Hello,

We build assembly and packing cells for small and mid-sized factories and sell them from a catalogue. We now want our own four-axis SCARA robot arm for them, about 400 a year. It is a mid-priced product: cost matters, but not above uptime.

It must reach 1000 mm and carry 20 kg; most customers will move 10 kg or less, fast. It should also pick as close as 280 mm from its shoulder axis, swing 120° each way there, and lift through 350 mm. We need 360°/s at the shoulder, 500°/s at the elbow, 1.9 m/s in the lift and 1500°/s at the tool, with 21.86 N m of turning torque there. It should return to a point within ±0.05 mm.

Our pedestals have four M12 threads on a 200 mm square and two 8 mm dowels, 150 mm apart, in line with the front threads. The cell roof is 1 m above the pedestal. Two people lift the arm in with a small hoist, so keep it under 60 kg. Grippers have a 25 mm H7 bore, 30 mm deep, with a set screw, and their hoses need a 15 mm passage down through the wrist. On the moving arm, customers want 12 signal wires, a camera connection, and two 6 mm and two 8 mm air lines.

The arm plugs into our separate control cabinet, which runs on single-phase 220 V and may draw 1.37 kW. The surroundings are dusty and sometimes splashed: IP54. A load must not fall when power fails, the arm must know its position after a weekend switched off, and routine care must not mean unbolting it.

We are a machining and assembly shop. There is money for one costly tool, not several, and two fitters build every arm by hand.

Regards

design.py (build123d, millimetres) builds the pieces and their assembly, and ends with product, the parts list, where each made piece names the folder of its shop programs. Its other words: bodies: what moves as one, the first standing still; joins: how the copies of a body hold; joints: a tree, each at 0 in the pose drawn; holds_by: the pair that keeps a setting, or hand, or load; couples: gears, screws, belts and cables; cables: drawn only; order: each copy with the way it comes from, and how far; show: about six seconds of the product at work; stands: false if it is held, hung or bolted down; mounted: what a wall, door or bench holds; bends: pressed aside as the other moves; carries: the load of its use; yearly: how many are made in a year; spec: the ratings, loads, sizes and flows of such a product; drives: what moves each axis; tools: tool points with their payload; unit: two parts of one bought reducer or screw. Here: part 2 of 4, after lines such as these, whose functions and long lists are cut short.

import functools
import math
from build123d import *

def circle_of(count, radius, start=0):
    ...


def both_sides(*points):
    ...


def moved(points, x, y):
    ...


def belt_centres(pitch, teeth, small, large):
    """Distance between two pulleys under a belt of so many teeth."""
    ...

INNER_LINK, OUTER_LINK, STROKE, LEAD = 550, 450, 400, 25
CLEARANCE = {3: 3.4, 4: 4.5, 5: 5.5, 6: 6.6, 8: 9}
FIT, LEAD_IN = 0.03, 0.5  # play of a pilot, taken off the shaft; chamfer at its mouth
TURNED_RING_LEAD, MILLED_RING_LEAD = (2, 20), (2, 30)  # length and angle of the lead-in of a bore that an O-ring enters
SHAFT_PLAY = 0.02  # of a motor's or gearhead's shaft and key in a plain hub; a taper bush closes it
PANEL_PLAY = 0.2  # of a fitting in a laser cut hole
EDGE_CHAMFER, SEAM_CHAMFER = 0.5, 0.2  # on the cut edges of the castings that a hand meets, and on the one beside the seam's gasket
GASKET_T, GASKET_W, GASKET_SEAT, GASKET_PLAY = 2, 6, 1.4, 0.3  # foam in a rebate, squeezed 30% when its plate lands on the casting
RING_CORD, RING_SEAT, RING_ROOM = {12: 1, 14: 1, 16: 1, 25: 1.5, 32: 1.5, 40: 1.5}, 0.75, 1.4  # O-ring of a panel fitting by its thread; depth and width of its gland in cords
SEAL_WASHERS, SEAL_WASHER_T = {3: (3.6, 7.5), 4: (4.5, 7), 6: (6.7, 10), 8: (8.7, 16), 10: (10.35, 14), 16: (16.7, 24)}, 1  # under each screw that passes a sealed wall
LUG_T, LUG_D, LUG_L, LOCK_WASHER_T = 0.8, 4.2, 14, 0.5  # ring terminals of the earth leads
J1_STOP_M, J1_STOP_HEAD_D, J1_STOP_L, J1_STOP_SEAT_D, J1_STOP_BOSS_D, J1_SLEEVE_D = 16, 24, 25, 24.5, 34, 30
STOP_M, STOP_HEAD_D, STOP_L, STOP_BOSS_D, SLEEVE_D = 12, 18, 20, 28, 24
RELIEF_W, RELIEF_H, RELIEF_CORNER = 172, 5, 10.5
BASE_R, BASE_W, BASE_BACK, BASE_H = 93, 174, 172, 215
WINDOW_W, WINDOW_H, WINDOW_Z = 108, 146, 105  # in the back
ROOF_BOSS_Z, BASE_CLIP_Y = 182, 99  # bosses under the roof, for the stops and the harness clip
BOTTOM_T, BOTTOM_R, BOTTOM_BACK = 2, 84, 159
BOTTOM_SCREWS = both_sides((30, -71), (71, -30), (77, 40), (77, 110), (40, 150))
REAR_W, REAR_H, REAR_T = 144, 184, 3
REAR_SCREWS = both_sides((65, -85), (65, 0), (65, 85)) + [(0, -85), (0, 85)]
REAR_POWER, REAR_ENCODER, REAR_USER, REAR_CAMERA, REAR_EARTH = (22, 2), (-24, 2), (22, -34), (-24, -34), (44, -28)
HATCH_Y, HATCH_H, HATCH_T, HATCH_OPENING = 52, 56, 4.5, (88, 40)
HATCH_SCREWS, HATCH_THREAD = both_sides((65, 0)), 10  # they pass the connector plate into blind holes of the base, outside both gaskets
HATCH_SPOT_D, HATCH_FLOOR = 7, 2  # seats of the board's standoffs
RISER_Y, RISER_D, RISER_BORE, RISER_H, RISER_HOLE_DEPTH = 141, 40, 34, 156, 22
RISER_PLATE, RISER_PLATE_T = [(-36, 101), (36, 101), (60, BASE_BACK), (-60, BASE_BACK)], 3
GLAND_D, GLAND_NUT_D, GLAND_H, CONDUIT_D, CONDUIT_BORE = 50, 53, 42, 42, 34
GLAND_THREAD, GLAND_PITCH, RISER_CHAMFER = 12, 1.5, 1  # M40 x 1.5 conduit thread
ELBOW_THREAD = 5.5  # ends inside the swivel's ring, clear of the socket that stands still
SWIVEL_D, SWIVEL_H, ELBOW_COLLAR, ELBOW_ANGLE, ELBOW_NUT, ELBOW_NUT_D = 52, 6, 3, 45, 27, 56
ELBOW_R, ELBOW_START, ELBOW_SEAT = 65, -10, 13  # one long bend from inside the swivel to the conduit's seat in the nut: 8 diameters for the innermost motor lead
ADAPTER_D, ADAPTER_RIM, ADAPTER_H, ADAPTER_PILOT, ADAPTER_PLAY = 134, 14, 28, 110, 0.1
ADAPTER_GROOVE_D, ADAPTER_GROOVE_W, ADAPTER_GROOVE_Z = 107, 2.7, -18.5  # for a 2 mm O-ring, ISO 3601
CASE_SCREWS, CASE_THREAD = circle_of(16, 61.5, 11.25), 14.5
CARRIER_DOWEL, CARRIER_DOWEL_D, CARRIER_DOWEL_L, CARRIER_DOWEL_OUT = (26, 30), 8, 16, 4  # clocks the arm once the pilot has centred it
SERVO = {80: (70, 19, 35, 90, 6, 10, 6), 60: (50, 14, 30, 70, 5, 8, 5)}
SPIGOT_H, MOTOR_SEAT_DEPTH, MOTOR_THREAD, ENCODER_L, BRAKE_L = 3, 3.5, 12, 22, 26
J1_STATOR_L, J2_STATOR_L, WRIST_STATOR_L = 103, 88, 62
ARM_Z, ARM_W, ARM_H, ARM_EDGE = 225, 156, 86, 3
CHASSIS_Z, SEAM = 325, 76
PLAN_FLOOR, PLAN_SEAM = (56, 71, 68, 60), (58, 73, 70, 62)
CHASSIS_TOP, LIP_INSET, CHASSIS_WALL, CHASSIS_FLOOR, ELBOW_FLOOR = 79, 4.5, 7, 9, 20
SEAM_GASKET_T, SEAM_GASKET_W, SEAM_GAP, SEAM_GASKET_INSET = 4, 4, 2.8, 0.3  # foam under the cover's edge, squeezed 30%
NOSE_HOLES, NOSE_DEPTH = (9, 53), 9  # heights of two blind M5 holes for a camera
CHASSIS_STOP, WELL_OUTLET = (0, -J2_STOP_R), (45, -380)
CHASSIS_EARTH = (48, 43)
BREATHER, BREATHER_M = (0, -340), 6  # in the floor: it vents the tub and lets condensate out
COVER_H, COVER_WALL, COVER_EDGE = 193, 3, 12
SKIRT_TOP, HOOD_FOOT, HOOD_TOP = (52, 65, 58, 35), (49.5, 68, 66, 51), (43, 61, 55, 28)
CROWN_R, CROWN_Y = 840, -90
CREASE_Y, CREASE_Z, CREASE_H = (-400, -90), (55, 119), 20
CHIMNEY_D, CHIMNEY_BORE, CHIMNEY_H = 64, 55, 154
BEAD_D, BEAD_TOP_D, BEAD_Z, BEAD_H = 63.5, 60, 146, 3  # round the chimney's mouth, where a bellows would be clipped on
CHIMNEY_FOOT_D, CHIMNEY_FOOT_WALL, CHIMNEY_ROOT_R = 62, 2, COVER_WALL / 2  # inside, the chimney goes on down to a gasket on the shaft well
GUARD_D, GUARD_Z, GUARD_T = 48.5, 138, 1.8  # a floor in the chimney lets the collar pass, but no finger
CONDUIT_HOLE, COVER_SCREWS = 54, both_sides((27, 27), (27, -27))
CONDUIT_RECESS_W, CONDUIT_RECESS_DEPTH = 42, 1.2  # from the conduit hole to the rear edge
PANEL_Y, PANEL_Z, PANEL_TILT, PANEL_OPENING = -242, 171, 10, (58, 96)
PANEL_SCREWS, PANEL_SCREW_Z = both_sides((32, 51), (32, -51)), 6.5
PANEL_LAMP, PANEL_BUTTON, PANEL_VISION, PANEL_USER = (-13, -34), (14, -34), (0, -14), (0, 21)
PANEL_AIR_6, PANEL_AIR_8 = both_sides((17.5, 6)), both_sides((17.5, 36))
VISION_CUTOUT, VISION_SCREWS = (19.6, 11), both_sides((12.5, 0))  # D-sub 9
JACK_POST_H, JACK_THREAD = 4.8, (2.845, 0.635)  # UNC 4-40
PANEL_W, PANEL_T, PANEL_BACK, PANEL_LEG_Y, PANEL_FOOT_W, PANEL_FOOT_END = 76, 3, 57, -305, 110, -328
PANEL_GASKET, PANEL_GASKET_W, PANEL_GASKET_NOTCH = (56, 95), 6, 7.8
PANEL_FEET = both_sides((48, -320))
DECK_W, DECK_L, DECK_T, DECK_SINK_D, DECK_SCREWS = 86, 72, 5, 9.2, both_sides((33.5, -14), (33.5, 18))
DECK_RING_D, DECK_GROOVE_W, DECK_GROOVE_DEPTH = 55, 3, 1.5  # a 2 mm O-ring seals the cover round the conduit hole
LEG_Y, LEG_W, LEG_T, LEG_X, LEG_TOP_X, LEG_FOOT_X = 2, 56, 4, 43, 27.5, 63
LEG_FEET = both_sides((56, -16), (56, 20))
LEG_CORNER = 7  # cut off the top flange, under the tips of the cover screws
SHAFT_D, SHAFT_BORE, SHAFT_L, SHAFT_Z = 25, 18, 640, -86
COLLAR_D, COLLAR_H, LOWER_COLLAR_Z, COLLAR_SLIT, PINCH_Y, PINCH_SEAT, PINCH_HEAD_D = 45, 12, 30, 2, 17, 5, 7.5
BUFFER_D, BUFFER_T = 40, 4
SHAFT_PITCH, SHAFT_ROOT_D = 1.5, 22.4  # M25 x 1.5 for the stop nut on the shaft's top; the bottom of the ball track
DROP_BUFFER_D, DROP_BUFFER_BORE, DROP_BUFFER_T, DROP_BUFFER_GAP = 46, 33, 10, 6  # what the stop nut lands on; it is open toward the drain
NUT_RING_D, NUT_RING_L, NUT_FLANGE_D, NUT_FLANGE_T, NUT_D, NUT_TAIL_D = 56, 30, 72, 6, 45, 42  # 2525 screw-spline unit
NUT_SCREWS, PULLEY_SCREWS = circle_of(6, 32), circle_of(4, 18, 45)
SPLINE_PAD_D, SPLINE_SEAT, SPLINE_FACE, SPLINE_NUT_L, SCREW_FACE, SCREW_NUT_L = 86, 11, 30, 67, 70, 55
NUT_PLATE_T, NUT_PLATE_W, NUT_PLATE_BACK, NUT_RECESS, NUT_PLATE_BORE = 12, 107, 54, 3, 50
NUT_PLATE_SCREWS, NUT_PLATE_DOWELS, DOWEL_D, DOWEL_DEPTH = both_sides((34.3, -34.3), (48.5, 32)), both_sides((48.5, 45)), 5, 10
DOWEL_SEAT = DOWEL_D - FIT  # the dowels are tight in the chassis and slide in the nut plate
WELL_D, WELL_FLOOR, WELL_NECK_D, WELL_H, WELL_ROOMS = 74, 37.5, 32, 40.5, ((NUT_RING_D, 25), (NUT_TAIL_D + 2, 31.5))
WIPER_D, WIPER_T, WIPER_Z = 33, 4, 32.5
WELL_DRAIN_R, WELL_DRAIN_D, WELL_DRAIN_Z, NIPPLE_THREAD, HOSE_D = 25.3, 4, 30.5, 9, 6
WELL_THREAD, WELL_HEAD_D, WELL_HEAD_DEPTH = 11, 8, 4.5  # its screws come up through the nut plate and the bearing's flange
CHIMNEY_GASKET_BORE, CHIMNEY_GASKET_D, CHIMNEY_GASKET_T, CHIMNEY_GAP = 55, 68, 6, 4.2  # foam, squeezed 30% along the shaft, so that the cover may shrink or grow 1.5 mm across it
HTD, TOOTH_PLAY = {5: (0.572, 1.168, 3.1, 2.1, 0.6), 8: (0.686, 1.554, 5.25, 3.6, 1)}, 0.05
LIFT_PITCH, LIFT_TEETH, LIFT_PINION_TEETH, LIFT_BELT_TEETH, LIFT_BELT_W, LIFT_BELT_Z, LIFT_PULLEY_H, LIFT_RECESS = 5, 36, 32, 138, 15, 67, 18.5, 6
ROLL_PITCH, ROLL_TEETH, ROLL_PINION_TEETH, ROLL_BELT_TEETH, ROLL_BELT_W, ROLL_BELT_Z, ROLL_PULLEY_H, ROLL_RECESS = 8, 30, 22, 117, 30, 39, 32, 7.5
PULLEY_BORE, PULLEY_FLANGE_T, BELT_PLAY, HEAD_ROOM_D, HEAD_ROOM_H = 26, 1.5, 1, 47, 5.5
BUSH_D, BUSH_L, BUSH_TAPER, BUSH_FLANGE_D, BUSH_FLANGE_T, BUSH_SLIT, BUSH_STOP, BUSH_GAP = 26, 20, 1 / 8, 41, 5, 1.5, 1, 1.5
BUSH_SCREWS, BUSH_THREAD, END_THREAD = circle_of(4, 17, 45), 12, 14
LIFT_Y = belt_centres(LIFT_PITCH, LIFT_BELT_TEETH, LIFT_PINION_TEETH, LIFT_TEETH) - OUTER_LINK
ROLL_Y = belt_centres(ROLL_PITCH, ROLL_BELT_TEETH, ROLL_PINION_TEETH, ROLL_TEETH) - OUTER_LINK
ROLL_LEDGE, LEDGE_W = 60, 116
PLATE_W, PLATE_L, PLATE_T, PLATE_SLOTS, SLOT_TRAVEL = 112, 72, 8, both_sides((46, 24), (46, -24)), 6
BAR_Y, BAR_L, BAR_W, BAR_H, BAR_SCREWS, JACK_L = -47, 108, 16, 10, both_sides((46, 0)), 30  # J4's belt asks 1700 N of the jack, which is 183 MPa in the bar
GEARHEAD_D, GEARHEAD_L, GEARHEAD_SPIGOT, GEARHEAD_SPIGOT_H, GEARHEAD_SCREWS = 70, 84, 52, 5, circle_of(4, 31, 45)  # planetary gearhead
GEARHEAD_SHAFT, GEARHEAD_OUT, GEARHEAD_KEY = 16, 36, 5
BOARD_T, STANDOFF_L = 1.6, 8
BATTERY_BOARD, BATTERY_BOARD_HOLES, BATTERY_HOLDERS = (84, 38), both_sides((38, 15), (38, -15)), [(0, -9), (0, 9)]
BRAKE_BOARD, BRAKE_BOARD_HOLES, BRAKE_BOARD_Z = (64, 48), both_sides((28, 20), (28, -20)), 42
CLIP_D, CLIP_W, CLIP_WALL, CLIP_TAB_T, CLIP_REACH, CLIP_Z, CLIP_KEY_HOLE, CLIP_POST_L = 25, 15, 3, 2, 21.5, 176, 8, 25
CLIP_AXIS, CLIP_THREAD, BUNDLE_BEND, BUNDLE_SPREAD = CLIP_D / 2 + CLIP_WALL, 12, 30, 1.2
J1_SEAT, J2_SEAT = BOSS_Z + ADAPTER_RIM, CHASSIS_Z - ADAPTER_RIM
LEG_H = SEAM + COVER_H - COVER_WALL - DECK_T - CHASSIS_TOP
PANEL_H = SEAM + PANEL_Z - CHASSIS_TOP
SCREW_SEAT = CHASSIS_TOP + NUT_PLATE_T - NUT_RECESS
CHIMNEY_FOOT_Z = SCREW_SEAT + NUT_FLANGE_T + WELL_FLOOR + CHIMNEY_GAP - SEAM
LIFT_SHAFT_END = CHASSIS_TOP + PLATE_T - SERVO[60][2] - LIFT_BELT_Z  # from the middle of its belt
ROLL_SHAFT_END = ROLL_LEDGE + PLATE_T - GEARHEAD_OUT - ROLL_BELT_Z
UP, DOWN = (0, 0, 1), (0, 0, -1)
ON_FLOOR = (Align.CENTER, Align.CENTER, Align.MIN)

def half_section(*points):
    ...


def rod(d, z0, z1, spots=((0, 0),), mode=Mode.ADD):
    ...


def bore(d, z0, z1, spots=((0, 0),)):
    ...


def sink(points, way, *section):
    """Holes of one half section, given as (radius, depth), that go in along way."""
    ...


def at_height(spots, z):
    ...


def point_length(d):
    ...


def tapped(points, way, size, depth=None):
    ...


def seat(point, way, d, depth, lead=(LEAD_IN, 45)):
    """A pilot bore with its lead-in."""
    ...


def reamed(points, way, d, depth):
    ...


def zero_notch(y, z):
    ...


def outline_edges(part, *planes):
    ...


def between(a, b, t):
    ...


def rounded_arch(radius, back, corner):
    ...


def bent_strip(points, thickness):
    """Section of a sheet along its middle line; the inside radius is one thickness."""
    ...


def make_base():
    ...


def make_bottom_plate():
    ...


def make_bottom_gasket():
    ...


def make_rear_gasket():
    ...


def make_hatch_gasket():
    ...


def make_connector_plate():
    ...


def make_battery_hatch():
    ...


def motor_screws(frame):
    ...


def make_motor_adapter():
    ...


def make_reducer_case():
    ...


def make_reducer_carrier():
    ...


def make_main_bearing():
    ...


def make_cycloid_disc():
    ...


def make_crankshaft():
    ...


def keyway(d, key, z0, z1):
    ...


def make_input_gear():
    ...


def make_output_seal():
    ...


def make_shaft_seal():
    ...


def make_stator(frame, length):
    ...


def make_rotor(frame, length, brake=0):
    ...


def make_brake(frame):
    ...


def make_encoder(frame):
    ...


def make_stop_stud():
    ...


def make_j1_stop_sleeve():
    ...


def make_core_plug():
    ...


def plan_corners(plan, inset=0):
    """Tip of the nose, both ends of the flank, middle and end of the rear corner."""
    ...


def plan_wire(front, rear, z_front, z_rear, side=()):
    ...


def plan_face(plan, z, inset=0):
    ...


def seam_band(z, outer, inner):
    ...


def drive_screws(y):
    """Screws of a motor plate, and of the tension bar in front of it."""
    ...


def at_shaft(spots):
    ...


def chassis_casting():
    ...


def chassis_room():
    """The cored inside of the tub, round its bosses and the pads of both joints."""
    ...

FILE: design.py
def make_chassis():
    with BuildPart() as chassis:
        add(chassis_casting())
        add(chassis_room(), mode=Mode.SUBTRACT)
        Box(200, 1200, CHASSIS_TOP, align=ON_FLOOR, mode=Mode.INTERSECT)
        extrude(seam_band(SEAM - SEAM_GAP, -5, LIP_INSET), 10, dir=UP, mode=Mode.SUBTRACT)  # rebate for the cover and its gasket
        chamfer(outline_edges(chassis.part, Plane.XY, Plane.XY.offset(CHASSIS_TOP)), EDGE_CHAMFER)
        chamfer(outline_edges(chassis.part, Plane.XY.offset(SEAM - SEAM_GAP)), SEAM_CHAMFER)
        with Locations((0, ROLL_Y + (BAR_Y + PLATE_SLOTS[0][1]) / 2, ROLL_LEDGE)):
            Box(LEDGE_W, PLATE_SLOTS[0][1] - BAR_Y + 24, 10, align=ON_FLOOR, mode=Mode.SUBTRACT)
        seat((0, 0, 0), UP, ADAPTER_PILOT, ELBOW_FLOOR + 1, MILLED_RING_LEAD)
        zero_notch(0, 0)
        tapped(at_height(CASE_SCREWS, 0), UP, 5, CASE_THREAD)
        bore(STOP_M, 0, ELBOW_FLOOR, [CHASSIS_STOP])
        bore(HOSE_D, 0, CHASSIS_FLOOR + 1, [WELL_OUTLET])
        bore(BREATHER_M, 0, CHASSIS_FLOOR, [BREATHER])
        bore(SPLINE_PAD_D, SPLINE_SEAT, CHASSIS_TOP, at_shaft([(0, 0)]))
        seat((0, -OUTER_LINK, SPLINE_SEAT), DOWN, NUT_RING_D, SPLINE_SEAT)
        bore(4, 0, SPLINE_SEAT, at_shaft(NUT_SCREWS))
        for y, z in ((LIFT_Y, CHASSIS_TOP), (ROLL_Y, ROLL_LEDGE)):
            plate, bar = drive_screws(y)
            tapped(at_height(plate, z), DOWN, 6)
            tapped(at_height(bar, z), DOWN, 5)
        tapped(at_height(at_shaft(NUT_PLATE_SCREWS) + PANEL_FEET + LEG_FEET, CHASSIS_TOP), DOWN, 5)
        reamed(at_height(at_shaft(NUT_PLATE_DOWELS), CHASSIS_TOP), DOWN, DOWEL_SEAT, DOWEL_DEPTH)
        tapped([(*CHASSIS_EARTH, CHASSIS_TOP)], DOWN, 4)
        tapped([(0, -OUTER_LINK - PLAN_SEAM[0], z) for z in NOSE_HOLES], (0, 1, 0), 5, NOSE_DEPTH)
    return chassis.part


def make_seam_gasket():
    with BuildPart() as gasket:
        extrude(seam_band(0, SEAM_GASKET_INSET, SEAM_GASKET_INSET + SEAM_GASKET_W), SEAM_GASKET_T, dir=UP)
    return gasket.part


def crease_height(y):
    t = min(max((y - CREASE_Y[0]) / (CREASE_Y[1] - CREASE_Y[0]), 0), 1)
    return CREASE_Z[0] + (CREASE_Z[1] - CREASE_Z[0]) * t * t * (3 - 2 * t)


def crease_wire(foot, top, drop, inset):
    level = lambda z: plan_corners(between(foot, top, z / COVER_H), inset)
    low, high = (z - drop for z in CREASE_Z)
    heights = {k / 12: crease_height(-OUTER_LINK * (1 - k / 12)) - drop for k in range(1, 12)}
    return plan_wire(level(low), level(high), low, high, [Vector(*between(*level(z)[1:3], t), z) for t, z in heights.items()])


@functools.cache
def cover_hood(inset=0):
    """Hood and skirt as one solid; inset by the wall, it is their inside."""
    bottom = -1 if inset else 0
    with BuildPart() as body:
        loft([plan_face(between(HOOD_FOOT, HOOD_TOP, z / COVER_H), z, inset) for z in (10, COVER_H + 5)], ruled=True)
        with BuildSketch(Plane.YZ.offset(-100)):  # level over the elbow, then one arc down to the nose
            with Locations((CROWN_Y, COVER_H - CROWN_R)):
                Circle(CROWN_R - inset)
                Rectangle(200, CROWN_R - inset, align=Align.MIN)
        extrude(amount=200, mode=Mode.INTERSECT)
        fillet([e for e in body.edges() if e.bounding_box().min.Z > 20], COVER_EDGE - inset)
        add(Solid.make_loft([plan_face(between(PLAN_SEAM, SKIRT_TOP, bottom / COVER_H), bottom, inset).outer_wire(),  # the skirt runs into the hood along a rising crease
                             crease_wire(PLAN_SEAM, SKIRT_TOP, CREASE_H + inset / 4, inset),
                             crease_wire(HOOD_FOOT, HOOD_TOP, inset / 4 - 3, inset + 0.8),
                             plan_face(HOOD_FOOT, 20, inset + 15).outer_wire()], ruled=True))
    return body.part


def chimney_plan(d):
    with BuildSketch(Plane.XY.offset(CHIMNEY_FOOT_Z)) as plan:
        with Locations((0, -OUTER_LINK)):
            Circle(d / 2)
    return plan.sketch


@functools.cache
def cover_body():
    """The outside: the hood, and the chimney with its bead."""
    r = BEAD_D / 2
    with BuildPart() as body:
        add(cover_hood())
        extrude(chimney_plan(CHIMNEY_D), BEAD_Z - CHIMNEY_FOOT_Z, taper=1)
        fillet([e for e in body.edges(Select.NEW) if 70 < e.bounding_box().min.Z < GUARD_Z - 4], 5)
        bead = half_section((0, BEAD_Z - 2), (r - 2, BEAD_Z - 2), (r, BEAD_Z), (r, BEAD_Z + BEAD_H), (BEAD_TOP_D / 2, CHIMNEY_H), (0, CHIMNEY_H))
        revolve(Pos(0, -OUTER_LINK) * bead, Axis((0, -OUTER_LINK, 0), UP))
    return body.part


PANEL_PLANE = Plane((0, PANEL_Y, PANEL_Z), x_dir=(1, 0, 0), z_dir=(0, -math.sin(math.radians(PANEL_TILT)), math.cos(math.radians(PANEL_TILT))))


def under_panel(spots, z=0):
    """Where points of the sloping panel lie in plan."""
    return [tuple(PANEL_PLANE.from_local_coords((x, y, z)))[:2] for x, y in spots]


@functools.cache
def cover_frame():
    """The wall that hangs round the opening down to the panel's gasket, with a boss at each corner whose foot lands on the panel."""
    w, l = PANEL_OPENING
    with BuildPart() as frame:
        with BuildSketch(Plane.XY.offset(PANEL_Z - 15)):
            with Locations((0, PANEL_Y)):
                RectangleRounded(w + 4, l + 3, 6)
            with Locations(*under_panel(PANEL_SCREWS, 3)):
                Circle(4.4)
        extrude(amount=40, taper=-1)
        split(bisect_by=PANEL_PLANE.offset(GASKET_SEAT))
        with BuildSketch(Plane.XY.offset(PANEL_Z - 15)):
            with Locations(*under_panel(PANEL_SCREWS, 3)):
                Circle(2.9)
        extrude(amount=40, taper=-1)
        split(bisect_by=PANEL_PLANE)
        split(bisect_by=PANEL_PLANE.offset(PANEL_SCREW_Z), keep=Keep.BOTTOM)
    return frame.part


@functools.cache
def cover_room():
    """The inside, round the panel's frame and the chimney's foot."""
    with BuildPart() as room:
        add(cover_hood(COVER_WALL))
        add(cover_frame(), mode=Mode.SUBTRACT)
        extrude(chimney_plan(CHIMNEY_FOOT_D), CHIMNEY_H - CHIMNEY_FOOT_Z, taper=-0.6, mode=Mode.SUBTRACT)
        fillet(room.edges(Select.NEW).sort_by(Axis.Z)[-1], CHIMNEY_ROOT_R)
        extrude(chimney_plan(CHIMNEY_FOOT_D - 2 * CHIMNEY_FOOT_WALL), GUARD_Z - GUARD_T - CHIMNEY_FOOT_Z, taper=1)
    return room.part


@functools.cache
def cover_windows():
    """The moulded openings and screw holes in the top."""
    w, l = PANEL_OPENING
    with BuildPart() as windows:
        with BuildSketch(Plane.XY.offset(PANEL_Z - 15)):
            with Locations((0, PANEL_Y)):
                RectangleRounded(w - 1, l - 2, 4)
            with Locations(*under_panel(PANEL_SCREWS, 3)):
                Circle(1.8)
        extrude(amount=45, taper=-1)
        split(bisect_by=PANEL_PLANE.offset(-1))
        with Locations(PANEL_PLANE.offset(PANEL_SCREW_Z - 1.9)):
            with Locations(*PANEL_SCREWS):
                Cone(1.5, 5, 3.5, align=ON_FLOOR)
        with BuildSketch(Plane.XY.offset(COVER_H - COVER_WALL - 1)):
            with Locations(*COVER_SCREWS):
                Circle(CLEARANCE[3] / 2)
        extrude(amount=COVER_WALL + 2, taper=-1)
        with Locations((0, 0, COVER_H - CONDUIT_RECESS_DEPTH)):
            Box(CONDUIT_RECESS_W, HOOD_FOOT[2], COVER_WALL, align=(Align.CENTER, Align.MIN, Align.MIN))
        with Locations(*at_height(COVER_SCREWS, COVER_H - 1.9)):
            Cone(1.5, 4.4, 2.9, align=ON_FLOOR)
        for d, floor in ((CHIMNEY_BORE - 0.5, GUARD_Z), (GUARD_D, GUARD_Z - COVER_WALL - 1)):
            with BuildSketch(Plane.XY.offset(floor)):
                with Locations((0, -OUTER_LINK)):
                    Circle(d / 2)
            extrude(amount=CHIMNEY_H + 1 - floor, taper=-1)
    return windows.part


def make_cover():
    with BuildPart() as cover:
        add(cover_body())
        add(cover_room(), mode=Mode.SUBTRACT)
        add(cover_windows(), mode=Mode.SUBTRACT)
        bore(CONDUIT_HOLE, COVER_H - COVER_WALL, COVER_H)  # moulded shut, as the gate, and milled out
    return cover.part


def make_panel_gasket():
    w, l = PANEL_GASKET
    with BuildPart() as gasket:
        with BuildSketch():
            Rectangle(w + 2 * PANEL_GASKET_W, l + 2 * PANEL_GASKET_W)
            RectangleRounded(w, l, 4, mode=Mode.SUBTRACT)
            with Locations(*PANEL_SCREWS):
                Circle(PANEL_GASKET_NOTCH / 2, mode=Mode.SUBTRACT)
        extrude(amount=GASKET_T)
    return gasket.part


def panel_line():
    """Middle line of the user panel in y and z, from the end of its foot; the foot's underside is z = 0."""
    tilt, half = math.radians(PANEL_TILT), PANEL_T / 2
    height = lambda y: PANEL_H - half / math.cos(tilt) + (y - PANEL_Y) * math.tan(tilt)
    back = PANEL_Y + PANEL_BACK * math.cos(tilt) + half * math.sin(tilt)
    return [(PANEL_FOOT_END, half), (PANEL_LEG_Y - half, half), (PANEL_LEG_Y - half, height(PANEL_LEG_Y - half)), (back, height(back))]


def panel_ports():
    return (16, [PANEL_LAMP, PANEL_USER] + PANEL_AIR_8), (14, PANEL_AIR_6), (12, [PANEL_BUTTON])


def make_user_panel():
    with BuildPart() as ports:
        for thread, spots in panel_ports():
            rod(thread + PANEL_PLAY, -PANEL_T - 1, 1, spots)
        rod(3, -PANEL_T - 1, 1, PANEL_SCREWS + moved(VISION_SCREWS, *PANEL_VISION))
        with BuildSketch(Plane.XY.offset(1)):
            with Locations(PANEL_VISION):
                RectangleRounded(*VISION_CUTOUT, 2)
        extrude(amount=-PANEL_T - 2)
    with BuildPart() as panel:
        extrude(Plane.YZ * bent_strip(panel_line(), PANEL_T), PANEL_W / 2, both=True)
        with Locations((0, PANEL_FOOT_END, 0)):
            Box(PANEL_FOOT_W, 2 * (PANEL_FEET[0][1] - PANEL_FOOT_END), PANEL_T, align=(Align.CENTER, Align.MIN, Align.MIN))
        bore(CLEARANCE[5], 0, PANEL_T, PANEL_FEET)
        add(Pos(Z=PANEL_H - PANEL_Z) * PANEL_PLANE.location * ports.part, mode=Mode.SUBTRACT)
        sink([(x, PANEL_LEG_Y, BRAKE_BOARD_Z + z) for x, z in BRAKE_BOARD_HOLES], (0, -1, 0), (0, 0), (CLEARANCE[3] / 2, 0), (CLEARANCE[3] / 2, PANEL_T), (0, PANEL_T))
    return panel.part


def leg_line():
    half = LEG_T / 2
    return [(LEG_FOOT_X, half), (LEG_X + half, half), (LEG_X + half, LEG_H - half), (LEG_TOP_X, LEG_H - half)]


def leg_clip_holes():
    """The thread for the clip's post, and the hole that lets a key reach the clip on the other leg."""
    return [(LEG_X, side * (CLIP_REACH - LEG_Y), CLIP_Z - CHASSIS_TOP) for side in (1, -1)]


def make_deck_leg():
    with BuildPart() as leg:
        extrude(Plane.XZ * bent_strip(leg_line(), LEG_T), LEG_W / 2, both=True)
        chamfer(leg.edges().filter_by(Axis.Z).group_by(Axis.X)[0], LEG_CORNER)
        bore(CLEARANCE[5], 0, LEG_T, moved(LEG_FEET[::2], 0, -LEG_Y))
        bore(4, LEG_H - LEG_T, LEG_H, moved(DECK_SCREWS[::2], 0, -LEG_Y))
        for d, point in zip((6, CLIP_KEY_HOLE), leg_clip_holes()):
            sink([point], (1, 0, 0), (0, 0), (d / 2, 0), (d / 2, LEG_T), (0, LEG_T))
    return leg.part


def make_conduit_deck():
    with BuildPart() as deck:
        with BuildSketch():
            RectangleRounded(DECK_W, DECK_L, 14)
        extrude(amount=DECK_T)
        bore(RISER_D + PANEL_PLAY, 0, DECK_T)
        with BuildSketch(Plane.XY.offset(DECK_T)):
            Circle(DECK_RING_D / 2 + DECK_GROOVE_W)
            Circle(DECK_RING_D / 2, mode=Mode.SUBTRACT)
        extrude(amount=-DECK_GROOVE_DEPTH, mode=Mode.SUBTRACT)
        bore(3, 0, DECK_T, COVER_SCREWS)
        with Locations(*at_height(DECK_SCREWS, DECK_T)):
            CounterSinkHole(CLEARANCE[4] / 2, DECK_SINK_D / 2, counter_sink_angle=90)
    return deck.part


# Shaft unit

def make_shaft():
    r = SHAFT_D / 2
    with BuildPart() as shaft:
        rod(SHAFT_D, 0, SHAFT_L)  # tool seat 25 h7 below, M25 x 1.5 at the top
        chamfer(shaft.edges().filter_by(GeomType.CIRCLE), LEAD_IN)
        track = Edge.make_helix(LEAD, LEAD, r + 0.7)
        groove = Solid.sweep(Face(Wire.make_circle(2, Plane((r + 0.7, 0, 0), z_dir=(0, 1, 0)))), Wire([track]), is_frenet=True)
        for first in (2, 3):  # one copy of the ball track at each lead; it runs out at the top, where the nuts go on
            with Locations(*[Location((0, 0, turn * LEAD + 8), (0, 0, 100)) for turn in range(first, SHAFT_L // LEAD + 1, 2)]):
                add(groove, mode=Mode.SUBTRACT)
        bore(3, LOWER_COLLAR_Z + COLLAR_H, SHAFT_L, both_sides((r + 0.6, 0)))  # spline tracks
        bore(SHAFT_BORE, 0, SHAFT_L)
        with Locations((0, -r, 15)):
            Box(SHAFT_D, 2, 10, mode=Mode.SUBTRACT)  # flat for the tool's set screw
    return shaft.part


def make_nut_ring():
    with BuildPart() as ring:  # outer ring of the two-row support bearing; its flange stands on z = 0
        rod(NUT_FLANGE_D - FIT, 0, NUT_FLANGE_T)
        rod(NUT_RING_D - FIT, NUT_FLANGE_T, NUT_RING_L)
        rims = ring.edges().filter_by(GeomType.CIRCLE).group_by(Axis.Z)
        chamfer(rims[0] + rims[-1], LEAD_IN)
        bore(NUT_D + 0.05, 0, NUT_RING_L)
        bore(NUT_D + 4.1, 6, NUT_RING_L - 6)
        bore(CLEARANCE[4], 0, NUT_FLANGE_T, NUT_SCREWS)
    return ring.part


def make_nut(length, ring_z, splined):
    with BuildPart() as nut:  # the pulley's face lies on z = 0
        rod(NUT_D - FIT, 0, ring_z + NUT_RING_L)
        rod(NUT_TAIL_D, 0, length)
        rims = nut.edges().filter_by(GeomType.CIRCLE).group_by(Axis.Z)
        chamfer(rims[0] + rims[-1], LEAD_IN)
        for z in (ring_z + 8.05, ring_z + NUT_RING_L - 8.05):  # rows of balls
            with Locations((0, 0, z)):
                Torus(NUT_D / 2, 2)
        bore(SHAFT_D + 0.05, 0, length)
        if splined:
            rod(2.95, 5, length - 5, both_sides((SHAFT_D / 2 + 0.6, 0)))
        bore(5, 0, 12, PULLEY_SCREWS)
    return nut.part


def make_stop_collar():
    with BuildPart() as collar:
        rod(COLLAR_D, 0, COLLAR_H)
        bore(SHAFT_D, 0, COLLAR_H)
        chamfer(collar.edges().filter_by(GeomType.CIRCLE), LEAD_IN)
        Box(COLLAR_SLIT, COLLAR_D, 2 * COLLAR_H, align=(Align.CENTER, Align.MIN, Align.CENTER), mode=Mode.SUBTRACT)
        sink([(PINCH_SEAT, PINCH_Y, COLLAR_H / 2)], (-1, 0, 0), (0, -20), (PINCH_HEAD_D / 2, -20), (PINCH_HEAD_D / 2, 0), (CLEARANCE[4] / 2, 0), (CLEARANCE[4] / 2, PINCH_SEAT), (2, PINCH_SEAT), (2, 30), (0, 30))
        with Locations((PINCH_SEAT, PINCH_Y, COLLAR_H / 2)):
            Box(COLLAR_D, COLLAR_D, PINCH_HEAD_D, align=(Align.MIN, Align.MIN, Align.CENTER), mode=Mode.SUBTRACT)
    return collar.part


def make_stop_nut():
    """A collar with a thread for its bore, which takes the load of a dropped shaft; the pinch screw only locks it."""
    return make_stop_collar()


def make_buffer():
    return make_ring(PULLEY_BORE, BUFFER_D, BUFFER_T)


def make_drop_buffer():
    with BuildPart() as buffer:
        add(make_ring(DROP_BUFFER_BORE, DROP_BUFFER_D, DROP_BUFFER_T))
        Box(DROP_BUFFER_GAP, DROP_BUFFER_D, DROP_BUFFER_T, align=(Align.CENTER, Align.MIN, Align.MIN), mode=Mode.SUBTRACT)
    return buffer.part


def make_shaft_wiper():
    return make_ring(SHAFT_ROOT_D, WIPER_D, WIPER_T)


def make_chimney_gasket():
    return make_ring(CHIMNEY_GASKET_BORE, CHIMNEY_GASKET_D, CHIMNEY_GASKET_T)


def make_shaft_well():
    with BuildPart() as well:  # it stands on the flange of the screw nut's bearing, and is centred by its ring
        rod(WELL_D, 0, WELL_FLOOR)
        rod(WELL_NECK_D, WELL_FLOOR, WELL_H)
        chamfer(well.edges().sort_by(Axis.Z)[-1], LEAD_IN)
        seat((0, 0, 0), UP, *WELL_ROOMS[0])
        bore(WELL_ROOMS[1][0], 0, WELL_ROOMS[1][1])
        bore(PULLEY_BORE, 0, WELL_H)
        bore(WIPER_D, WIPER_Z, WIPER_Z + WIPER_T)
        tapped(at_height(NUT_SCREWS, 0), UP, 4, WELL_THREAD)
        tapped([(0, WELL_D / 2, WELL_DRAIN_Z)], (0, -1, 0), 5, NIPPLE_THREAD)
        depth = WELL_FLOOR - WELL_DRAIN_Z
        sink([(0, WELL_DRAIN_R, WELL_FLOOR)], DOWN, (0, 0), (WELL_DRAIN_D / 2, 0), (WELL_DRAIN_D / 2, depth), (0, depth + point_length(WELL_DRAIN_D)))
    return well.part


def make_breather():
    with BuildPart() as plug:  # the sintered disc that ends its bore is drawn solid
        add(make_hexagon_bolt(BREATHER_M, CHASSIS_FLOOR - 1, 10, 4))
        bore(3, -CHASSIS_FLOOR, 2)
    return plug.part


def make_hose_nipple():
    with BuildPart() as nipple:
        add(make_hexagon_bolt(5, 5, 7, 3))
        rod(4.5, 3, 11)
        bore(2.5, -5, 11)
    return nipple.part

def make_nut_plate():
    with BuildPart() as plate:
        extrude(rounded_arch(NUT_PLATE_W / 2, NUT_PLATE_BACK, 5), NUT_PLATE_T)
        seat((0, 0, NUT_PLATE_T), DOWN, NUT_FLANGE_D, NUT_RECESS)
        bore(NUT_PLATE_BORE, 0, NUT_PLATE_T)
        bore(CLEARANCE[4], 0, NUT_PLATE_T, NUT_SCREWS)
        bore(WELL_HEAD_D, 0, WELL_HEAD_DEPTH, NUT_SCREWS)
        bore(CLEARANCE[5], 0, NUT_PLATE_T, NUT_PLATE_SCREWS)
        bore(DOWEL_D + FIT, 0, NUT_PLATE_T, NUT_PLATE_DOWELS)
    return plate.part


# Belt drives

def tip_diameter(pitch, teeth):
    return teeth * pitch / math.pi - 2 * HTD[pitch][0]


def grooves(pitch, teeth, turn=0):
    """Centres of the grooves' round bottoms; the first lies toward -y, or so many pitches further."""
    _, _, width, depth, _ = HTD[pitch]
    return circle_of(teeth, tip_diameter(pitch, teeth) / 2 - depth + width / 2, 360 * turn / teeth - 90)


def toothed_plan(pitch, teeth, turn=0):
    (_, _, width, _, tip), r = HTD[pitch], tip_diameter(pitch, teeth) / 2
    with BuildSketch() as plan:
        Circle(r)
        with Locations(*grooves(pitch, teeth, turn)):
            Circle(width / 2, mode=Mode.SUBTRACT)
        fillet([v for v in plan.vertices() if math.hypot(v.X, v.Y) > r - 0.001], tip)
    return plan.sketch


def flange_diameter(pitch, teeth):
    return 2 * math.ceil(tip_diameter(pitch, teeth) / 2 + 2.3)


def nut_pulley(pitch, teeth, height, recess, flange_z):
    with BuildPart() as pulley:  # the recess faces the nut, on z = 0; the flange is at the end that lies lowest in the arm, and the belt goes on over the other
        extrude(toothed_plan(pitch, teeth), height)
        rod(flange_diameter(pitch, teeth), flange_z, flange_z + PULLEY_FLANGE_T)
        seat((0, 0, 0), UP, NUT_D, recess)
        bore(PULLEY_BORE, 0, height)
        bore(CLEARANCE[5], 0, height, PULLEY_SCREWS)
        bore(HEAD_ROOM_D, height - HEAD_ROOM_H, height)
    return pulley.part


def make_screw_pulley():
    return nut_pulley(LIFT_PITCH, LIFT_TEETH, LIFT_PULLEY_H, LIFT_RECESS, LIFT_PULLEY_H - PULLEY_FLANGE_T)


def make_spline_pulley():
    return nut_pulley(ROLL_PITCH, ROLL_TEETH, ROLL_PULLEY_H, ROLL_RECESS, 0)


def bush_cone(z, mode=Mode.ADD):
    """The taper of a bush whose flange bears on height z."""
    with Locations((0, 0, z)):
        Cone(BUSH_D / 2, (BUSH_D - BUSH_TAPER * BUSH_L) / 2, BUSH_L, align=ON_FLOOR, mode=mode)


def make_taper_bush(shaft, key):
    with BuildPart() as bush:  # as drawn shut; the upper face of its flange is z = 0
        rod(BUSH_FLANGE_D, -BUSH_FLANGE_T, 0)
        bush_cone(0)
        keyway(shaft - SHAFT_PLAY, key - SHAFT_PLAY, BUSH_STOP, BUSH_L)
        seat((0, 0, BUSH_L), DOWN, shaft - SHAFT_PLAY, 1)
        bore(CLEARANCE[5], -BUSH_FLANGE_T, BUSH_STOP)
        Box(BUSH_FLANGE_D, BUSH_SLIT, 2 * BUSH_L, align=(Align.MAX, Align.CENTER, Align.CENTER), mode=Mode.SUBTRACT)
        bore(CLEARANCE[4], -BUSH_FLANGE_T, 0, BUSH_SCREWS)
    return bush.part


def pulley_face(shaft_end):
    """Height of the face that the bush's screws go into."""
    return shaft_end - BUSH_STOP + BUSH_GAP


def make_drive_pulley(pitch, teeth, belt_teeth, belt, shaft_end):
    half, face = (belt + BELT_PLAY) / 2, pulley_face(shaft_end)
    with BuildPart() as pulley:  # the belt's middle is z = 0
        extrude(toothed_plan(pitch, teeth, belt_teeth % 2 / 2), half, both=True)
        for z in (-half - PULLEY_FLANGE_T, half):
            rod(flange_diameter(pitch, teeth), z, z + PULLEY_FLANGE_T)
        bore(BUSH_FLANGE_D + 1, -belt, face)
        bush_cone(face - BUSH_GAP, Mode.SUBTRACT)
        bore(BUSH_D - BUSH_TAPER * BUSH_L, face, belt)
        bore(4, face, face + BUSH_THREAD, BUSH_SCREWS)
    return pulley.part


def belt_point(pitch, small, large, centres, s, h):
    """The point s along the pitch line from the top of the large pulley, h outside it."""
    r1, r2 = (n * pitch / (2 * math.pi) for n in (large, small))
    a = math.asin((r1 - r2) / centres)
    run, wrap = centres * math.cos(a), r2 * (math.pi - 2 * a)
    if s < run:
        return (r1 + h) * math.sin(a) + s * math.cos(a), (r1 + h) * math.cos(a) - s * math.sin(a)
    if s < run + wrap:
        t = math.pi / 2 - a - (s - run) / r2
        return centres + (r2 + h) * math.cos(t), (r2 + h) * math.sin(t)
    if s < 2 * run + wrap:
        s -= run + wrap
        return centres + (r2 + h) * math.sin(a) - s * math.cos(a), -(r2 + h) * math.cos(a) - s * math.sin(a)
    t = a - math.pi / 2 - (s - 2 * run - wrap) / r1
    return (r1 + h) * math.cos(t), (r1 + h) * math.sin(t)


def make_belt(pitch, teeth, small, large, width):
    (land, cover, groove, depth, _), centres = HTD[pitch], belt_centres(pitch, teeth, small, large)
    r1, r2 = (n * pitch / (2 * math.pi) + cover for n in (large, small))
    a, r = math.asin((r1 - r2) / centres), (groove - TOOTH_PLAY) / 2
    tooth = [(-r, 0), *((-u, depth - groove / 2 + v) for u, v in circle_of(8, r, 22.5)[:4]), (r, 0)]
    first = -(r1 - cover) * (math.pi / 2 + a)  # a tooth lies at the far end of the large pulley
    inside = [belt_point(pitch, small, large, centres, (first + k * pitch + u) % (teeth * pitch), -land - v) for k in range(teeth) for u, v in tooth]
    (x1, y1), (x2, y2) = (r1 * math.sin(a), r1 * math.cos(a)), (centres + r2 * math.sin(a), r2 * math.cos(a))
    with BuildPart() as belt:
        with BuildLine() as back:
            Line((x1, y1), (x2, y2))
            ThreePointArc((x2, y2), (centres + r2, 0), (x2, -y2))
            Line((x2, -y2), (x1, -y1))
            ThreePointArc((x1, -y1), (-r1, 0), (x1, y1))
        extrude(Pos(Z=-width / 2) * Face(back.wire(), [Wire.make_polygon(inside)]), width, dir=UP)
    return belt.part


def motor_plate(spigot):
    with BuildPart() as plate:
        with BuildSketch():
            RectangleRounded(PLATE_W, PLATE_L, 5)
            with Locations(*PLATE_SLOTS):
                SlotCenterToCenter(SLOT_TRAVEL, CLEARANCE[6], 90, mode=Mode.SUBTRACT)
        extrude(amount=PLATE_T)
        seat((0, 0, PLATE_T), DOWN, spigot, PLATE_T)
    return plate.part


def make_lift_plate():
    with BuildPart() as plate:
        add(motor_plate(SERVO[60][0]))
        bore(5, 0, PLATE_T, motor_screws(60))
    return plate.part


def make_roll_plate():
    with BuildPart() as plate:
        add(motor_plate(GEARHEAD_SPIGOT))
        bore(CLEARANCE[5], 0, PLATE_T, GEARHEAD_SCREWS)
    return plate.part


def make_tension_bar():
    with BuildPart() as bar:
        Box(BAR_L, BAR_W, BAR_H, align=ON_FLOOR)
        bore(CLEARANCE[5], 0, BAR_H, BAR_SCREWS)
        sink([(0, -BAR_W, BAR_H / 2)], (0, 1, 0), (0, 0), (2.5, 0), (2.5, 2 * BAR_W), (0, 2 * BAR_W))
    return bar.part


def make_gearhead_case():
    with BuildPart() as case:  # the output face lies on z = 0 and the shaft points to +z
        rod(GEARHEAD_D, 20 - GEARHEAD_L, 0)
        with BuildSketch(Plane.XY.offset(-GEARHEAD_L)):
            RectangleRounded(60, 60, 6)
        extrude(amount=20)
        rod(GEARHEAD_SPIGOT - FIT, 0, GEARHEAD_SPIGOT_H)
        chamfer(case.edges().sort_by(Axis.Z)[-1], LEAD_IN)
        bore(20.05, -25, GEARHEAD_SPIGOT_H)
        bore(42.05, -20.03, 0.03)  # output bearings
        bore(54, -50, -22)
        bore(26.05, -GEARHEAD_L, -50)
        bore(34.05, -64.03, -55.97)  # input bearing
        bore(SERVO[60][0], -GEARHEAD_L, MOTOR_SEAT_DEPTH - GEARHEAD_L)
        bore(5, -10, 0, GEARHEAD_SCREWS)
        bore(5, -GEARHEAD_L, 12 - GEARHEAD_L, motor_screws(60))
    return case.part


def make_gearhead_output():
    with BuildPart() as carrier:
        rod(GEARHEAD_SHAFT - SHAFT_PLAY, 0, GEARHEAD_OUT)
        chamfer(carrier.edges().sort_by(Axis.Z)[-1], LEAD_IN)
        rod(20, -23, GEARHEAD_SPIGOT_H)
        rod(42, -20, 0)
        rod(50, -28, -22.5)
        rod(20.5, -48, -28, circle_of(3, 13.5))  # the planets of both stages
        with BuildSketch(Plane.YZ):
            with Locations((0, (GEARHEAD_OUT + GEARHEAD_SPIGOT_H) / 2)):
                SlotOverall(28, GEARHEAD_KEY - SHAFT_PLAY, 90)
        extrude(amount=GEARHEAD_SHAFT / 2 + GEARHEAD_KEY / 2 - 0.5)
        bore(5, GEARHEAD_OUT - END_THREAD, GEARHEAD_OUT)
    return carrier.part


def make_gearhead_input():
    _, shaft, out, _, _, _, key = SERVO[60]
    with BuildPart() as sun:
        rod(26, 5 - GEARHEAD_L, -51)
        rod(34, -64, -56)
        rod(6.2, -51, -29)
        keyway(shaft, key, -GEARHEAD_L, out + 0.5 - GEARHEAD_L)
    return sun.part


# Conduit fittings, M40 x 1.5

def make_conduit_gland():
    r = GLAND_D / 2
    with BuildPart() as gland:
        revolve(half_section((0, 0), (r - 2, 0), (r, 2), (r, 7), (r - 2, 8), (r - 2, 11), (r - 1, 13), (r - 1, GLAND_H - 5), (r - 2.5, GLAND_H), (0, GLAND_H)), Axis.Z)
        with BuildSketch(Plane.XY.offset(13)):
            RegularPolygon(GLAND_NUT_D / 2, 8, rotation=22.5)
        extrude(amount=GLAND_H - 19)
        bore(RISER_D, 0, GLAND_THREAD)
        bore(CONDUIT_BORE, 0, GLAND_H)
        bore(CONDUIT_D + 0.5, GLAND_H - 22, GLAND_H)
    return gland.part


def make_harness_clip():
    with BuildPart() as clip:  # band and rubber lining as one; its tabs lie on z = 0, and it is bent open to take the bundle
        with BuildSketch(Plane.XZ):
            Rectangle(CLIP_REACH + CLIP_W / 2, CLIP_TAB_T, align=Align.MIN)
            with Locations((0, CLIP_AXIS)):
                Circle(CLIP_AXIS)
                Circle(CLIP_D / 2, mode=Mode.SUBTRACT)
        extrude(amount=CLIP_W / 2, both=True)
        bore(6.4, 0, CLIP_TAB_T, [(CLIP_REACH, 0)])
    return clip.part


def make_clip_post():
    with BuildPart() as post:
        add(make_hexagon_bolt(6, 8, 10, CLIP_POST_L))
        bore(6, CLIP_POST_L - CLIP_THREAD, CLIP_POST_L)
    return post.part


def make_swivel_socket():
    with BuildPart() as body:
        sealed_flange(RISER_D, SWIVEL_H, SWIVEL_D)
        rod(RISER_D, -DECK_T - 6, 0)
        bore(CONDUIT_BORE, -DECK_T - 6, SWIVEL_H)
        bore(46.05, 2, SWIVEL_H)
    return body.part


def make_swivel_ring():
    with BuildPart() as ring:
        rod(46, 2, SWIVEL_H + 2)
        bore(RISER_D, 2, SWIVEL_H + 2)
    return ring.part


def elbow_point(along):
    """Place and direction on the elbow's slanted leg, from the end of its bend."""
    a = math.radians(ELBOW_ANGLE)
    way = Vector(0, math.sin(a), math.cos(a))
    return Vector(0, ELBOW_R * (1 - math.cos(a)), ELBOW_START + ELBOW_R * math.sin(a)) + way * along, way


def elbow_bend(d, mode=Mode.ADD):
    with BuildSketch(Plane.XY.offset(ELBOW_START)) as section:
        Circle(d / 2)
    revolve(section.sketch, Axis((0, ELBOW_R, ELBOW_START), (-1, 0, 0)), ELBOW_ANGLE, mode=mode)


def make_conduit_elbow():
    (end, way), r, top = elbow_point(0), ELBOW_NUT_D / 2, ELBOW_NUT - ELBOW_SEAT
    with BuildPart() as nut:
        revolve(half_section((0, -ELBOW_SEAT), (r - 2.5, -ELBOW_SEAT), (r, 2.5 - ELBOW_SEAT), (r, top - 4), (r - 3, top), (0, top)), Axis.Z)
        bore(CONDUIT_D + 0.5, 0, top)
    with BuildPart() as elbow:
        elbow_bend(RISER_D)
        split(bisect_by=Plane.XY.offset(ELBOW_COLLAR))
        rod(44, 0, ELBOW_COLLAR)
        rod(RISER_D, -ELBOW_THREAD, 0)
        add(Plane(end, x_dir=(1, 0, 0), z_dir=way).location * nut.part)
        elbow_bend(CONDUIT_BORE, Mode.SUBTRACT)
    return elbow.part


# Panel parts: the panel's front is z = 0

def sealed_flange(thread, height, d=None):
    """A fitting's flange, with the gland of its O-ring underneath."""
    cord = RING_CORD[thread]
    rod(d or thread + 4 * cord, 0, height)
    bore(thread + 2 * RING_ROOM * cord, 0, RING_SEAT * cord)
    rod(thread, 0, height)


def make_air_union(tube):
    thread = tube + 8
    with BuildPart() as union:
        sealed_flange(thread, 4)
        rod(thread, -18, 0)
        rod(tube + 5, 4, 9)
        rod(tube + 5, -22, -18)
        bore(tube - 2, -22, 9)
        bore(tube + 0.1, -4, 9)
        bore(tube + 0.1, -22, -8)
    return union.part


def make_round_socket(thread, mouth, height, tail):
    with BuildPart() as shell:
        sealed_flange(thread, 3)
        rod(mouth + 3, 3, height)
        rod(thread, -tail, 0)
        bore(mouth, 4, height)
        rod(mouth - 4, 4, height - 1)
        with Locations((0, mouth / 2 - 2, 4)):
            Box(1.5, 2, height, align=ON_FLOOR, mode=Mode.SUBTRACT)  # keyway
        bore(thread - 4, -tail, 5 - tail)
    return shell.part


def make_vision_socket():
    with BuildPart() as shell:
        with BuildSketch():
            RectangleRounded(31, 12.5, 1.5)
        extrude(amount=1)
        with BuildSketch() as mouth:
            Trapezoid(17, 8, 80)
            fillet(mouth.vertices(), 2)
        extrude(amount=6)
        with BuildSketch():
            RectangleRounded(19, 10.4, 2)
        extrude(amount=-12)
        bore(3.1, 0, 1, VISION_SCREWS)
        bore(7, -12, -7)
    return shell.part


def make_jack_post():
    with BuildPart() as post:  # takes the 4-40 thumbscrew of a D-sub plug
        add(make_hexagon_bolt(3, 6, 5, JACK_POST_H))
        bore(JACK_THREAD[0], 0.6, JACK_POST_H)
    return post.part


def make_lamp():
    with BuildPart() as lamp:
        sealed_flange(16, 11)
        fillet(lamp.edges().sort_by(Axis.Z)[-1], 2.5)
        rod(16, -16, 0)
        bore(6, -16, -11)
    return lamp.part


def make_button_body():
    with BuildPart() as body:
        sealed_flange(12, 2)
        rod(12, -18, 0)
        bore(9.1, -4, 2)
        bore(6, -18, -13)
    return body.part


def make_button():
    with BuildPart() as button:
        rod(9, -2.5, 3.5)
    return button.part


def make_lock_nut(d, flats, height):
    with BuildPart() as nut:
        with BuildSketch():
            RegularPolygon(flats / 2, 6, major_radius=False)
        extrude(amount=height)
        bore(d, 0, height)
    return nut.part


def circuit_board(size, holes):
    with BuildPart() as board:
        with BuildSketch():
            Rectangle(*size)
        extrude(amount=BOARD_T)
        bore(3.2, 0, BOARD_T, holes)
    return board.part


def make_battery_board():
    with BuildPart() as board:
        add(circuit_board(BATTERY_BOARD, BATTERY_BOARD_HOLES))
        bore(2.64, 0, BOARD_T, [spot for holder in BATTERY_HOLDERS for spot in moved([(-23.24, 6), (23.24, -6)], *holder)])  # fixing holes of the AA holders
    return board.part


def make_brake_board():
    return circuit_board(BRAKE_BOARD, BRAKE_BOARD_HOLES)


# Standard parts

def hexagon_socket(flats, z, depth):
    with BuildSketch(Plane.XY.offset(z)) as key:
        RegularPolygon(flats / 2, 6, major_radius=False)
    extrude(key.sketch, -depth, mode=Mode.SUBTRACT)


def make_cap_screw(d, length):
    head, key = {4: (7, 3), 5: (8.5, 4), 6: (10, 5), 8: (13, 6), 12: (STOP_HEAD_D, 10), 16: (J1_STOP_HEAD_D, 14)}[d]
    with BuildPart() as screw:
        revolve(half_section((0, -length), (d / 2 - 0.5, -length), (d / 2, 0.5 - length), (d / 2, 0), (head / 2, 0), (head / 2, 0.9 * d), (head / 2 - 0.1 * d, d), (0, d)), Axis.Z)
        hexagon_socket(key, d, 0.55 * d)
    return screw.part


def make_button_screw(d, length):
    r, h = 0.95 * d, 0.55 * d
    with BuildPart() as screw:
        revolve(half_section((0, -length), (d / 2 - 0.4, -length), (d / 2, 0.4 - length), (d / 2, 0), (r, 0), (r, 0.15 * h), (0.8 * r, 0.55 * h), (0.42 * r, h), (0, h)), Axis.Z)
        hexagon_socket(d / 2 + 0.5, h, 0.6 * h)
    return screw.part


def make_sunk_screw(d, length):
    with BuildPart() as screw:
        revolve(half_section((0, -length), (d / 2 - 0.3, -length), (d / 2, 0.3 - length), (d / 2, -0.62 * d), (1.12 * d, 0), (0, 0)), Axis.Z)
        hexagon_socket(d / 2 + 0.5, 0, 0.4 * d)
    return screw.part


def make_hexagon_bolt(d, length, flats, head):
    with BuildPart() as bolt:
        with BuildSketch():
            RegularPolygon(flats / 2, 6, major_radius=False)
        extrude(amount=head)
        rod(d, -length, 0)
        chamfer(bolt.edges().sort_by(Axis.Z)[0], 0.12 * d)
    return bolt.part


def make_set_screw(d, length):
    with BuildPart() as screw:
        rod(d, -length, 0)
        chamfer(screw.edges().sort_by(Axis.Z)[0], 0.12 * d)
        hexagon_socket(d / 2, 0, 0.4 * length)
    return screw.part


def make_grease_plug():
    with BuildPart() as plug:
        rod(10, -8, 0)
        rod(13.9, 0, 3)
        hexagon_socket(5, 3, 5)
    return plug.part


def make_ring(inner, outer, height):
    with BuildPart() as ring:
        rod(outer, 0, height)
        bore(inner, 0, height)
    return ring.part


def make_ring_terminal():
    with BuildPart() as lug:  # the barrel points to +x
        rod(8, 0, LUG_T)
        Box(LUG_L - 5, LUG_D, LUG_T, align=(Align.MIN, Align.CENTER, Align.MIN))
        bore(4.3, 0, LUG_T)
        with BuildSketch(Plane.YZ.offset(LUG_L)):
            with Locations((0, LUG_D / 2)):
                Circle(LUG_D / 2 - 0.05)
                Circle(1.5, mode=Mode.SUBTRACT)
        extrude(amount=-7)
    return lug.part


def make_dowel(d, length):
    with BuildPart() as pin:
        rod(d, 0, length)
        chamfer(pin.edges().filter_by(GeomType.CIRCLE), 0.5)
    return pin.part


def make_o_ring(inner, cord):
    with BuildPart() as ring:
        Torus((inner + cord) / 2, cord / 2)
    return ring.part


# Where the groups stand

def over(place, spots, z=0):
    return [place * Location((x, y, z)) for x, y in spots]


def under(place, spots, z=0):
    return [place * Location((x, y, z), (180, 0, 0)) for x, y in spots]


TURNED_OVER = Location((0, 0, 0), (0, 180, 0))
FLOOR = Location()
REAR = Location((0, BASE_BACK + REAR_T, WINDOW_Z), (90, 180, 0))
LID = Location((0, 0, RELIEF_H - BOTTOM_T))
HATCH = REAR * Location((0, HATCH_Y, HATCH_T)) * TURNED_OVER
BATTERY = HATCH * Location((0, 0, HATCH_FLOOR))
RISER = Location((0, RISER_Y, BASE_H + RISER_PLATE_T))
ARM = Location((0, 0, ARM_Z))
ELBOW = Location((0, -INNER_LINK, ARM_Z))
J1, J2 = Location((0, 0, J1_SEAT)), Location((0, -INNER_LINK, J2_SEAT)) * TURNED_OVER
ADAPTERS = [J1, J2 * Location((0, 0, 0), (0, 0, 180))]  # both drains face -x
J1_MOTOR, J2_MOTOR = (unit * Location((0, 0, -ADAPTER_H)) for unit in (J1, J2))
CHASSIS = Location((0, -INNER_LINK, CHASSIS_Z))
RIM = CHASSIS * Location((0, 0, CHASSIS_TOP))
COVER = CHASSIS * Location((0, 0, SEAM))
PANEL = COVER * PANEL_PLANE.location
PANEL_LEG = RIM * Location((0, PANEL_LEG_Y, BRAKE_BOARD_Z), (-90, 0, 0))
DECK = RIM * Location((0, 0, LEG_H + DECK_T))
SWIVEL = DECK * Location((0, 0, SWIVEL_H + 2))
WRIST = CHASSIS * Location((0, -OUTER_LINK, 0))
SHAFT = WRIST * Location((0, 0, SHAFT_Z))
COLLARS = [SHAFT * Location((0, 0, z)) for z in (LOWER_COLLAR_Z, SHAFT_L - COLLAR_H)]
WELL = WRIST * Location((0, 0, SCREW_SEAT + NUT_FLANGE_T))
NIPPLE = WELL * Location((0, WELL_D / 2, WELL_DRAIN_Z), (-90, 0, 0))
CLIPS = [Location((0, BASE_CLIP_Y, ROOF_BOSS_Z), (180, 0, 0)), CHASSIS * Plane((LEG_X - CLIP_POST_L, 0, CLIP_Z), x_dir=(0, 1, 0), z_dir=(-1, 0, 0)).location]
LIFT, ROLL = CHASSIS * Location((0, LIFT_Y, CHASSIS_TOP)), CHASSIS * Location((0, ROLL_Y, ROLL_LEDGE))
J3_MOTOR, GEARHEAD = (drive * Location((0, 0, PLATE_T)) * TURNED_OVER for drive in (LIFT, ROLL))
J4_MOTOR = GEARHEAD * Location((0, 0, -GEARHEAD_L))
LIFT_PULLEY, ROLL_PULLEY = (CHASSIS * Location((0, y, z), (0, 0, 180)) for y, z in ((LIFT_Y, LIFT_BELT_Z), (ROLL_Y, ROLL_BELT_Z)))
BUSHES = [pulley * Location((0, 0, end - BUSH_STOP)) for pulley, end in ((LIFT_PULLEY, LIFT_SHAFT_END), (ROLL_PULLEY, ROLL_SHAFT_END))]
JACKS = [drive * Location((0, -PLATE_L / 2, BAR_H / 2), (90, 0, 0)) for drive in (LIFT, ROLL)]
EARTH_STUD, EARTH_SCREW = under(REAR, [REAR_EARTH], -REAR_T)[0], RIM * Location(CHASSIS_EARTH)
LUGS = [EARTH_STUD * Location((0, 0, 0), (0, 0, -90)), EARTH_STUD * Location((0, 0, LUG_T), (0, 0, 90)), EARTH_SCREW * Location((0, 0, 0), (0, 0, 150))]

if __name__ == "__main__":
    adapter, case, carrier, bearing, disc = make_motor_adapter(), make_reducer_case(), make_reducer_carrier(), make_main_bearing(), make_cycloid_disc()
    crank, input_gear, output_seal, shaft_seal = make_crankshaft(), make_input_gear(), make_output_seal(), make_shaft_seal()
    large_encoder, small_encoder, brake = make_encoder(80), make_encoder(60), make_brake(60)
    stator, rotor = make_stator(60, WRIST_STATOR_L), make_rotor(60, WRIST_STATOR_L, BRAKE_L)
    adapter_ring, case_ring, carrier_ring = make_o_ring(ADAPTER_GROOVE_D, 2), make_o_ring(110, 2), make_o_ring(92, 2)
    grease_plug, core_plug = make_grease_plug(), make_core_plug()
    stud, sleeve, nut_ring, leg, bar, clip, jack_post = make_stop_stud(), make_j1_stop_sleeve(), make_nut_ring(), make_deck_leg(), make_tension_bar(), make_harness_clip(), make_jack_post()
    union_6, union_8, user_socket = make_air_union(6), make_air_union(8), make_round_socket(16, 12, 12, 14)
    nut_14, nut_16, socket_nut = make_lock_nut(14, 17, 2.5), make_lock_nut(16, 19, 2.5), make_lock_nut(16, 19, 2.8)
    standoff, washer, jack, jack_nut, dowel = make_lock_nut(3, 5.5, STANDOFF_L), make_ring(6.4, 12, 1.6), make_hexagon_bolt(5, JACK_L, 8, 3.5), make_lock_nut(5, 8, 4.7), make_dowel(DOWEL_D, 20)
    lug, lock_washer, seal_washer = make_ring_terminal(), make_ring(4.3, 8, LOCK_WASHER_T), {d: make_ring(*size, SEAL_WASHER_T) for d, size in SEAL_WASHERS.items()}
    panel_ring = {d: make_o_ring(d, cord) for d, cord in RING_CORD.items()}
    in_gland = lambda place, spots, d: over(place, spots, RING_SEAT * RING_CORD[d] / 2)
    cap, button, sunk, grub = (functools.cache(make) for make in (make_cap_screw, make_button_screw, make_sunk_screw, make_set_screw))
    carrier_dowel = make_dowel(CARRIER_DOWEL_D, CARRIER_DOWEL_L)
    assembly = Compound(children=[
        FLOOR * make_base(),  # Base-1
        LID * Location((0, 0, BOTTOM_T + GASKET_SEAT - GASKET_T)) * make_bottom_gasket(),  # Bottom gasket-1
        LID * make_bottom_plate(),  # Bottom plate-1
        *[p * button(4, 8) for p in under(LID, BOTTOM_SCREWS)],  # Lid screw
        *[p * standoff for p in over(BATTERY, BATTERY_BOARD_HOLES) + over(PANEL_LEG, BRAKE_BOARD_HOLES)],  # Standoff
        *[p * seal_washer[3] for p in under(HATCH, BATTERY_BOARD_HOLES)],  # Sealing washer M3
        *[p * button(3, 6) for p in under(HATCH, BATTERY_BOARD_HOLES, -SEAL_WASHER_T) + under(PANEL_LEG, BRAKE_BOARD_HOLES, -PANEL_T)],  # Standoff screw
        BATTERY * Location((0, 0, STANDOFF_L)) * make_battery_board(),  # Battery board-1
        PANEL_LEG * Location((0, 0, STANDOFF_L)) * make_brake_board(),  # Brake board-1
        *[p * button(3, 6) for p in over(BATTERY, BATTERY_BOARD_HOLES, STANDOFF_L + BOARD_T) + over(PANEL_LEG, BRAKE_BOARD_HOLES, STANDOFF_L + BOARD_T)],  # Board screw
        REAR * Location((0, 0, -REAR_T - GASKET_SEAT)) * make_rear_gasket(),  # Rear gasket-1
        REAR * Location((0, 0, -REAR_T)) * make_connector_plate(),  # Connector plate-1
        *[p * button(4, 10) for p in over(REAR, REAR_SCREWS)],  # Rear screw
        HATCH * make_battery_hatch(),  # Battery hatch-1
        HATCH * Location((0, 0, HATCH_T - GASKET_SEAT)) * make_hatch_gasket(),  # Hatch gasket-1
        *[p * cap(4, 16) for p in under(HATCH, HATCH_SCREWS)],  # Hatch screw
        REAR * Location(REAR_EARTH) * seal_washer[4],  # Sealing washer M4-1
        REAR * Location((*REAR_EARTH, SEAL_WASHER_T)) * button(4, 10),  # Earth stud-1
        *[p * lug for p in LUGS],  # Ring terminal
        *[p * Location((0, 0, LUG_T)) * lock_washer for p in LUGS[1:]],  # Lock washer
        EARTH_STUD * Location((0, 0, 2 * LUG_T + LOCK_WASHER_T)) * make_lock_nut(4, 7, 3.2),  # Earth nut-1
        EARTH_SCREW * Location((0, 0, LUG_T + LOCK_WASHER_T)) * cap(4, 8),  # Earth screw-1
        REAR * Location(REAR_POWER) * make_round_socket(32, 28, 20, 16),  # Power socket-1
        *[p * make_lock_nut(32, 36, 4) for p in under(REAR, [REAR_POWER], -REAR_T)],  # Power socket nut
        REAR * Location(REAR_ENCODER) * make_round_socket(25, 21, 20, 16),  # Encoder socket-1
        *[p * make_lock_nut(25, 30, 3.5) for p in under(REAR, [REAR_ENCODER], -REAR_T)],  # Encoder socket nut
        *[p * user_socket for p in over(REAR, [REAR_USER]) + over(PANEL, [PANEL_USER])],  # User socket
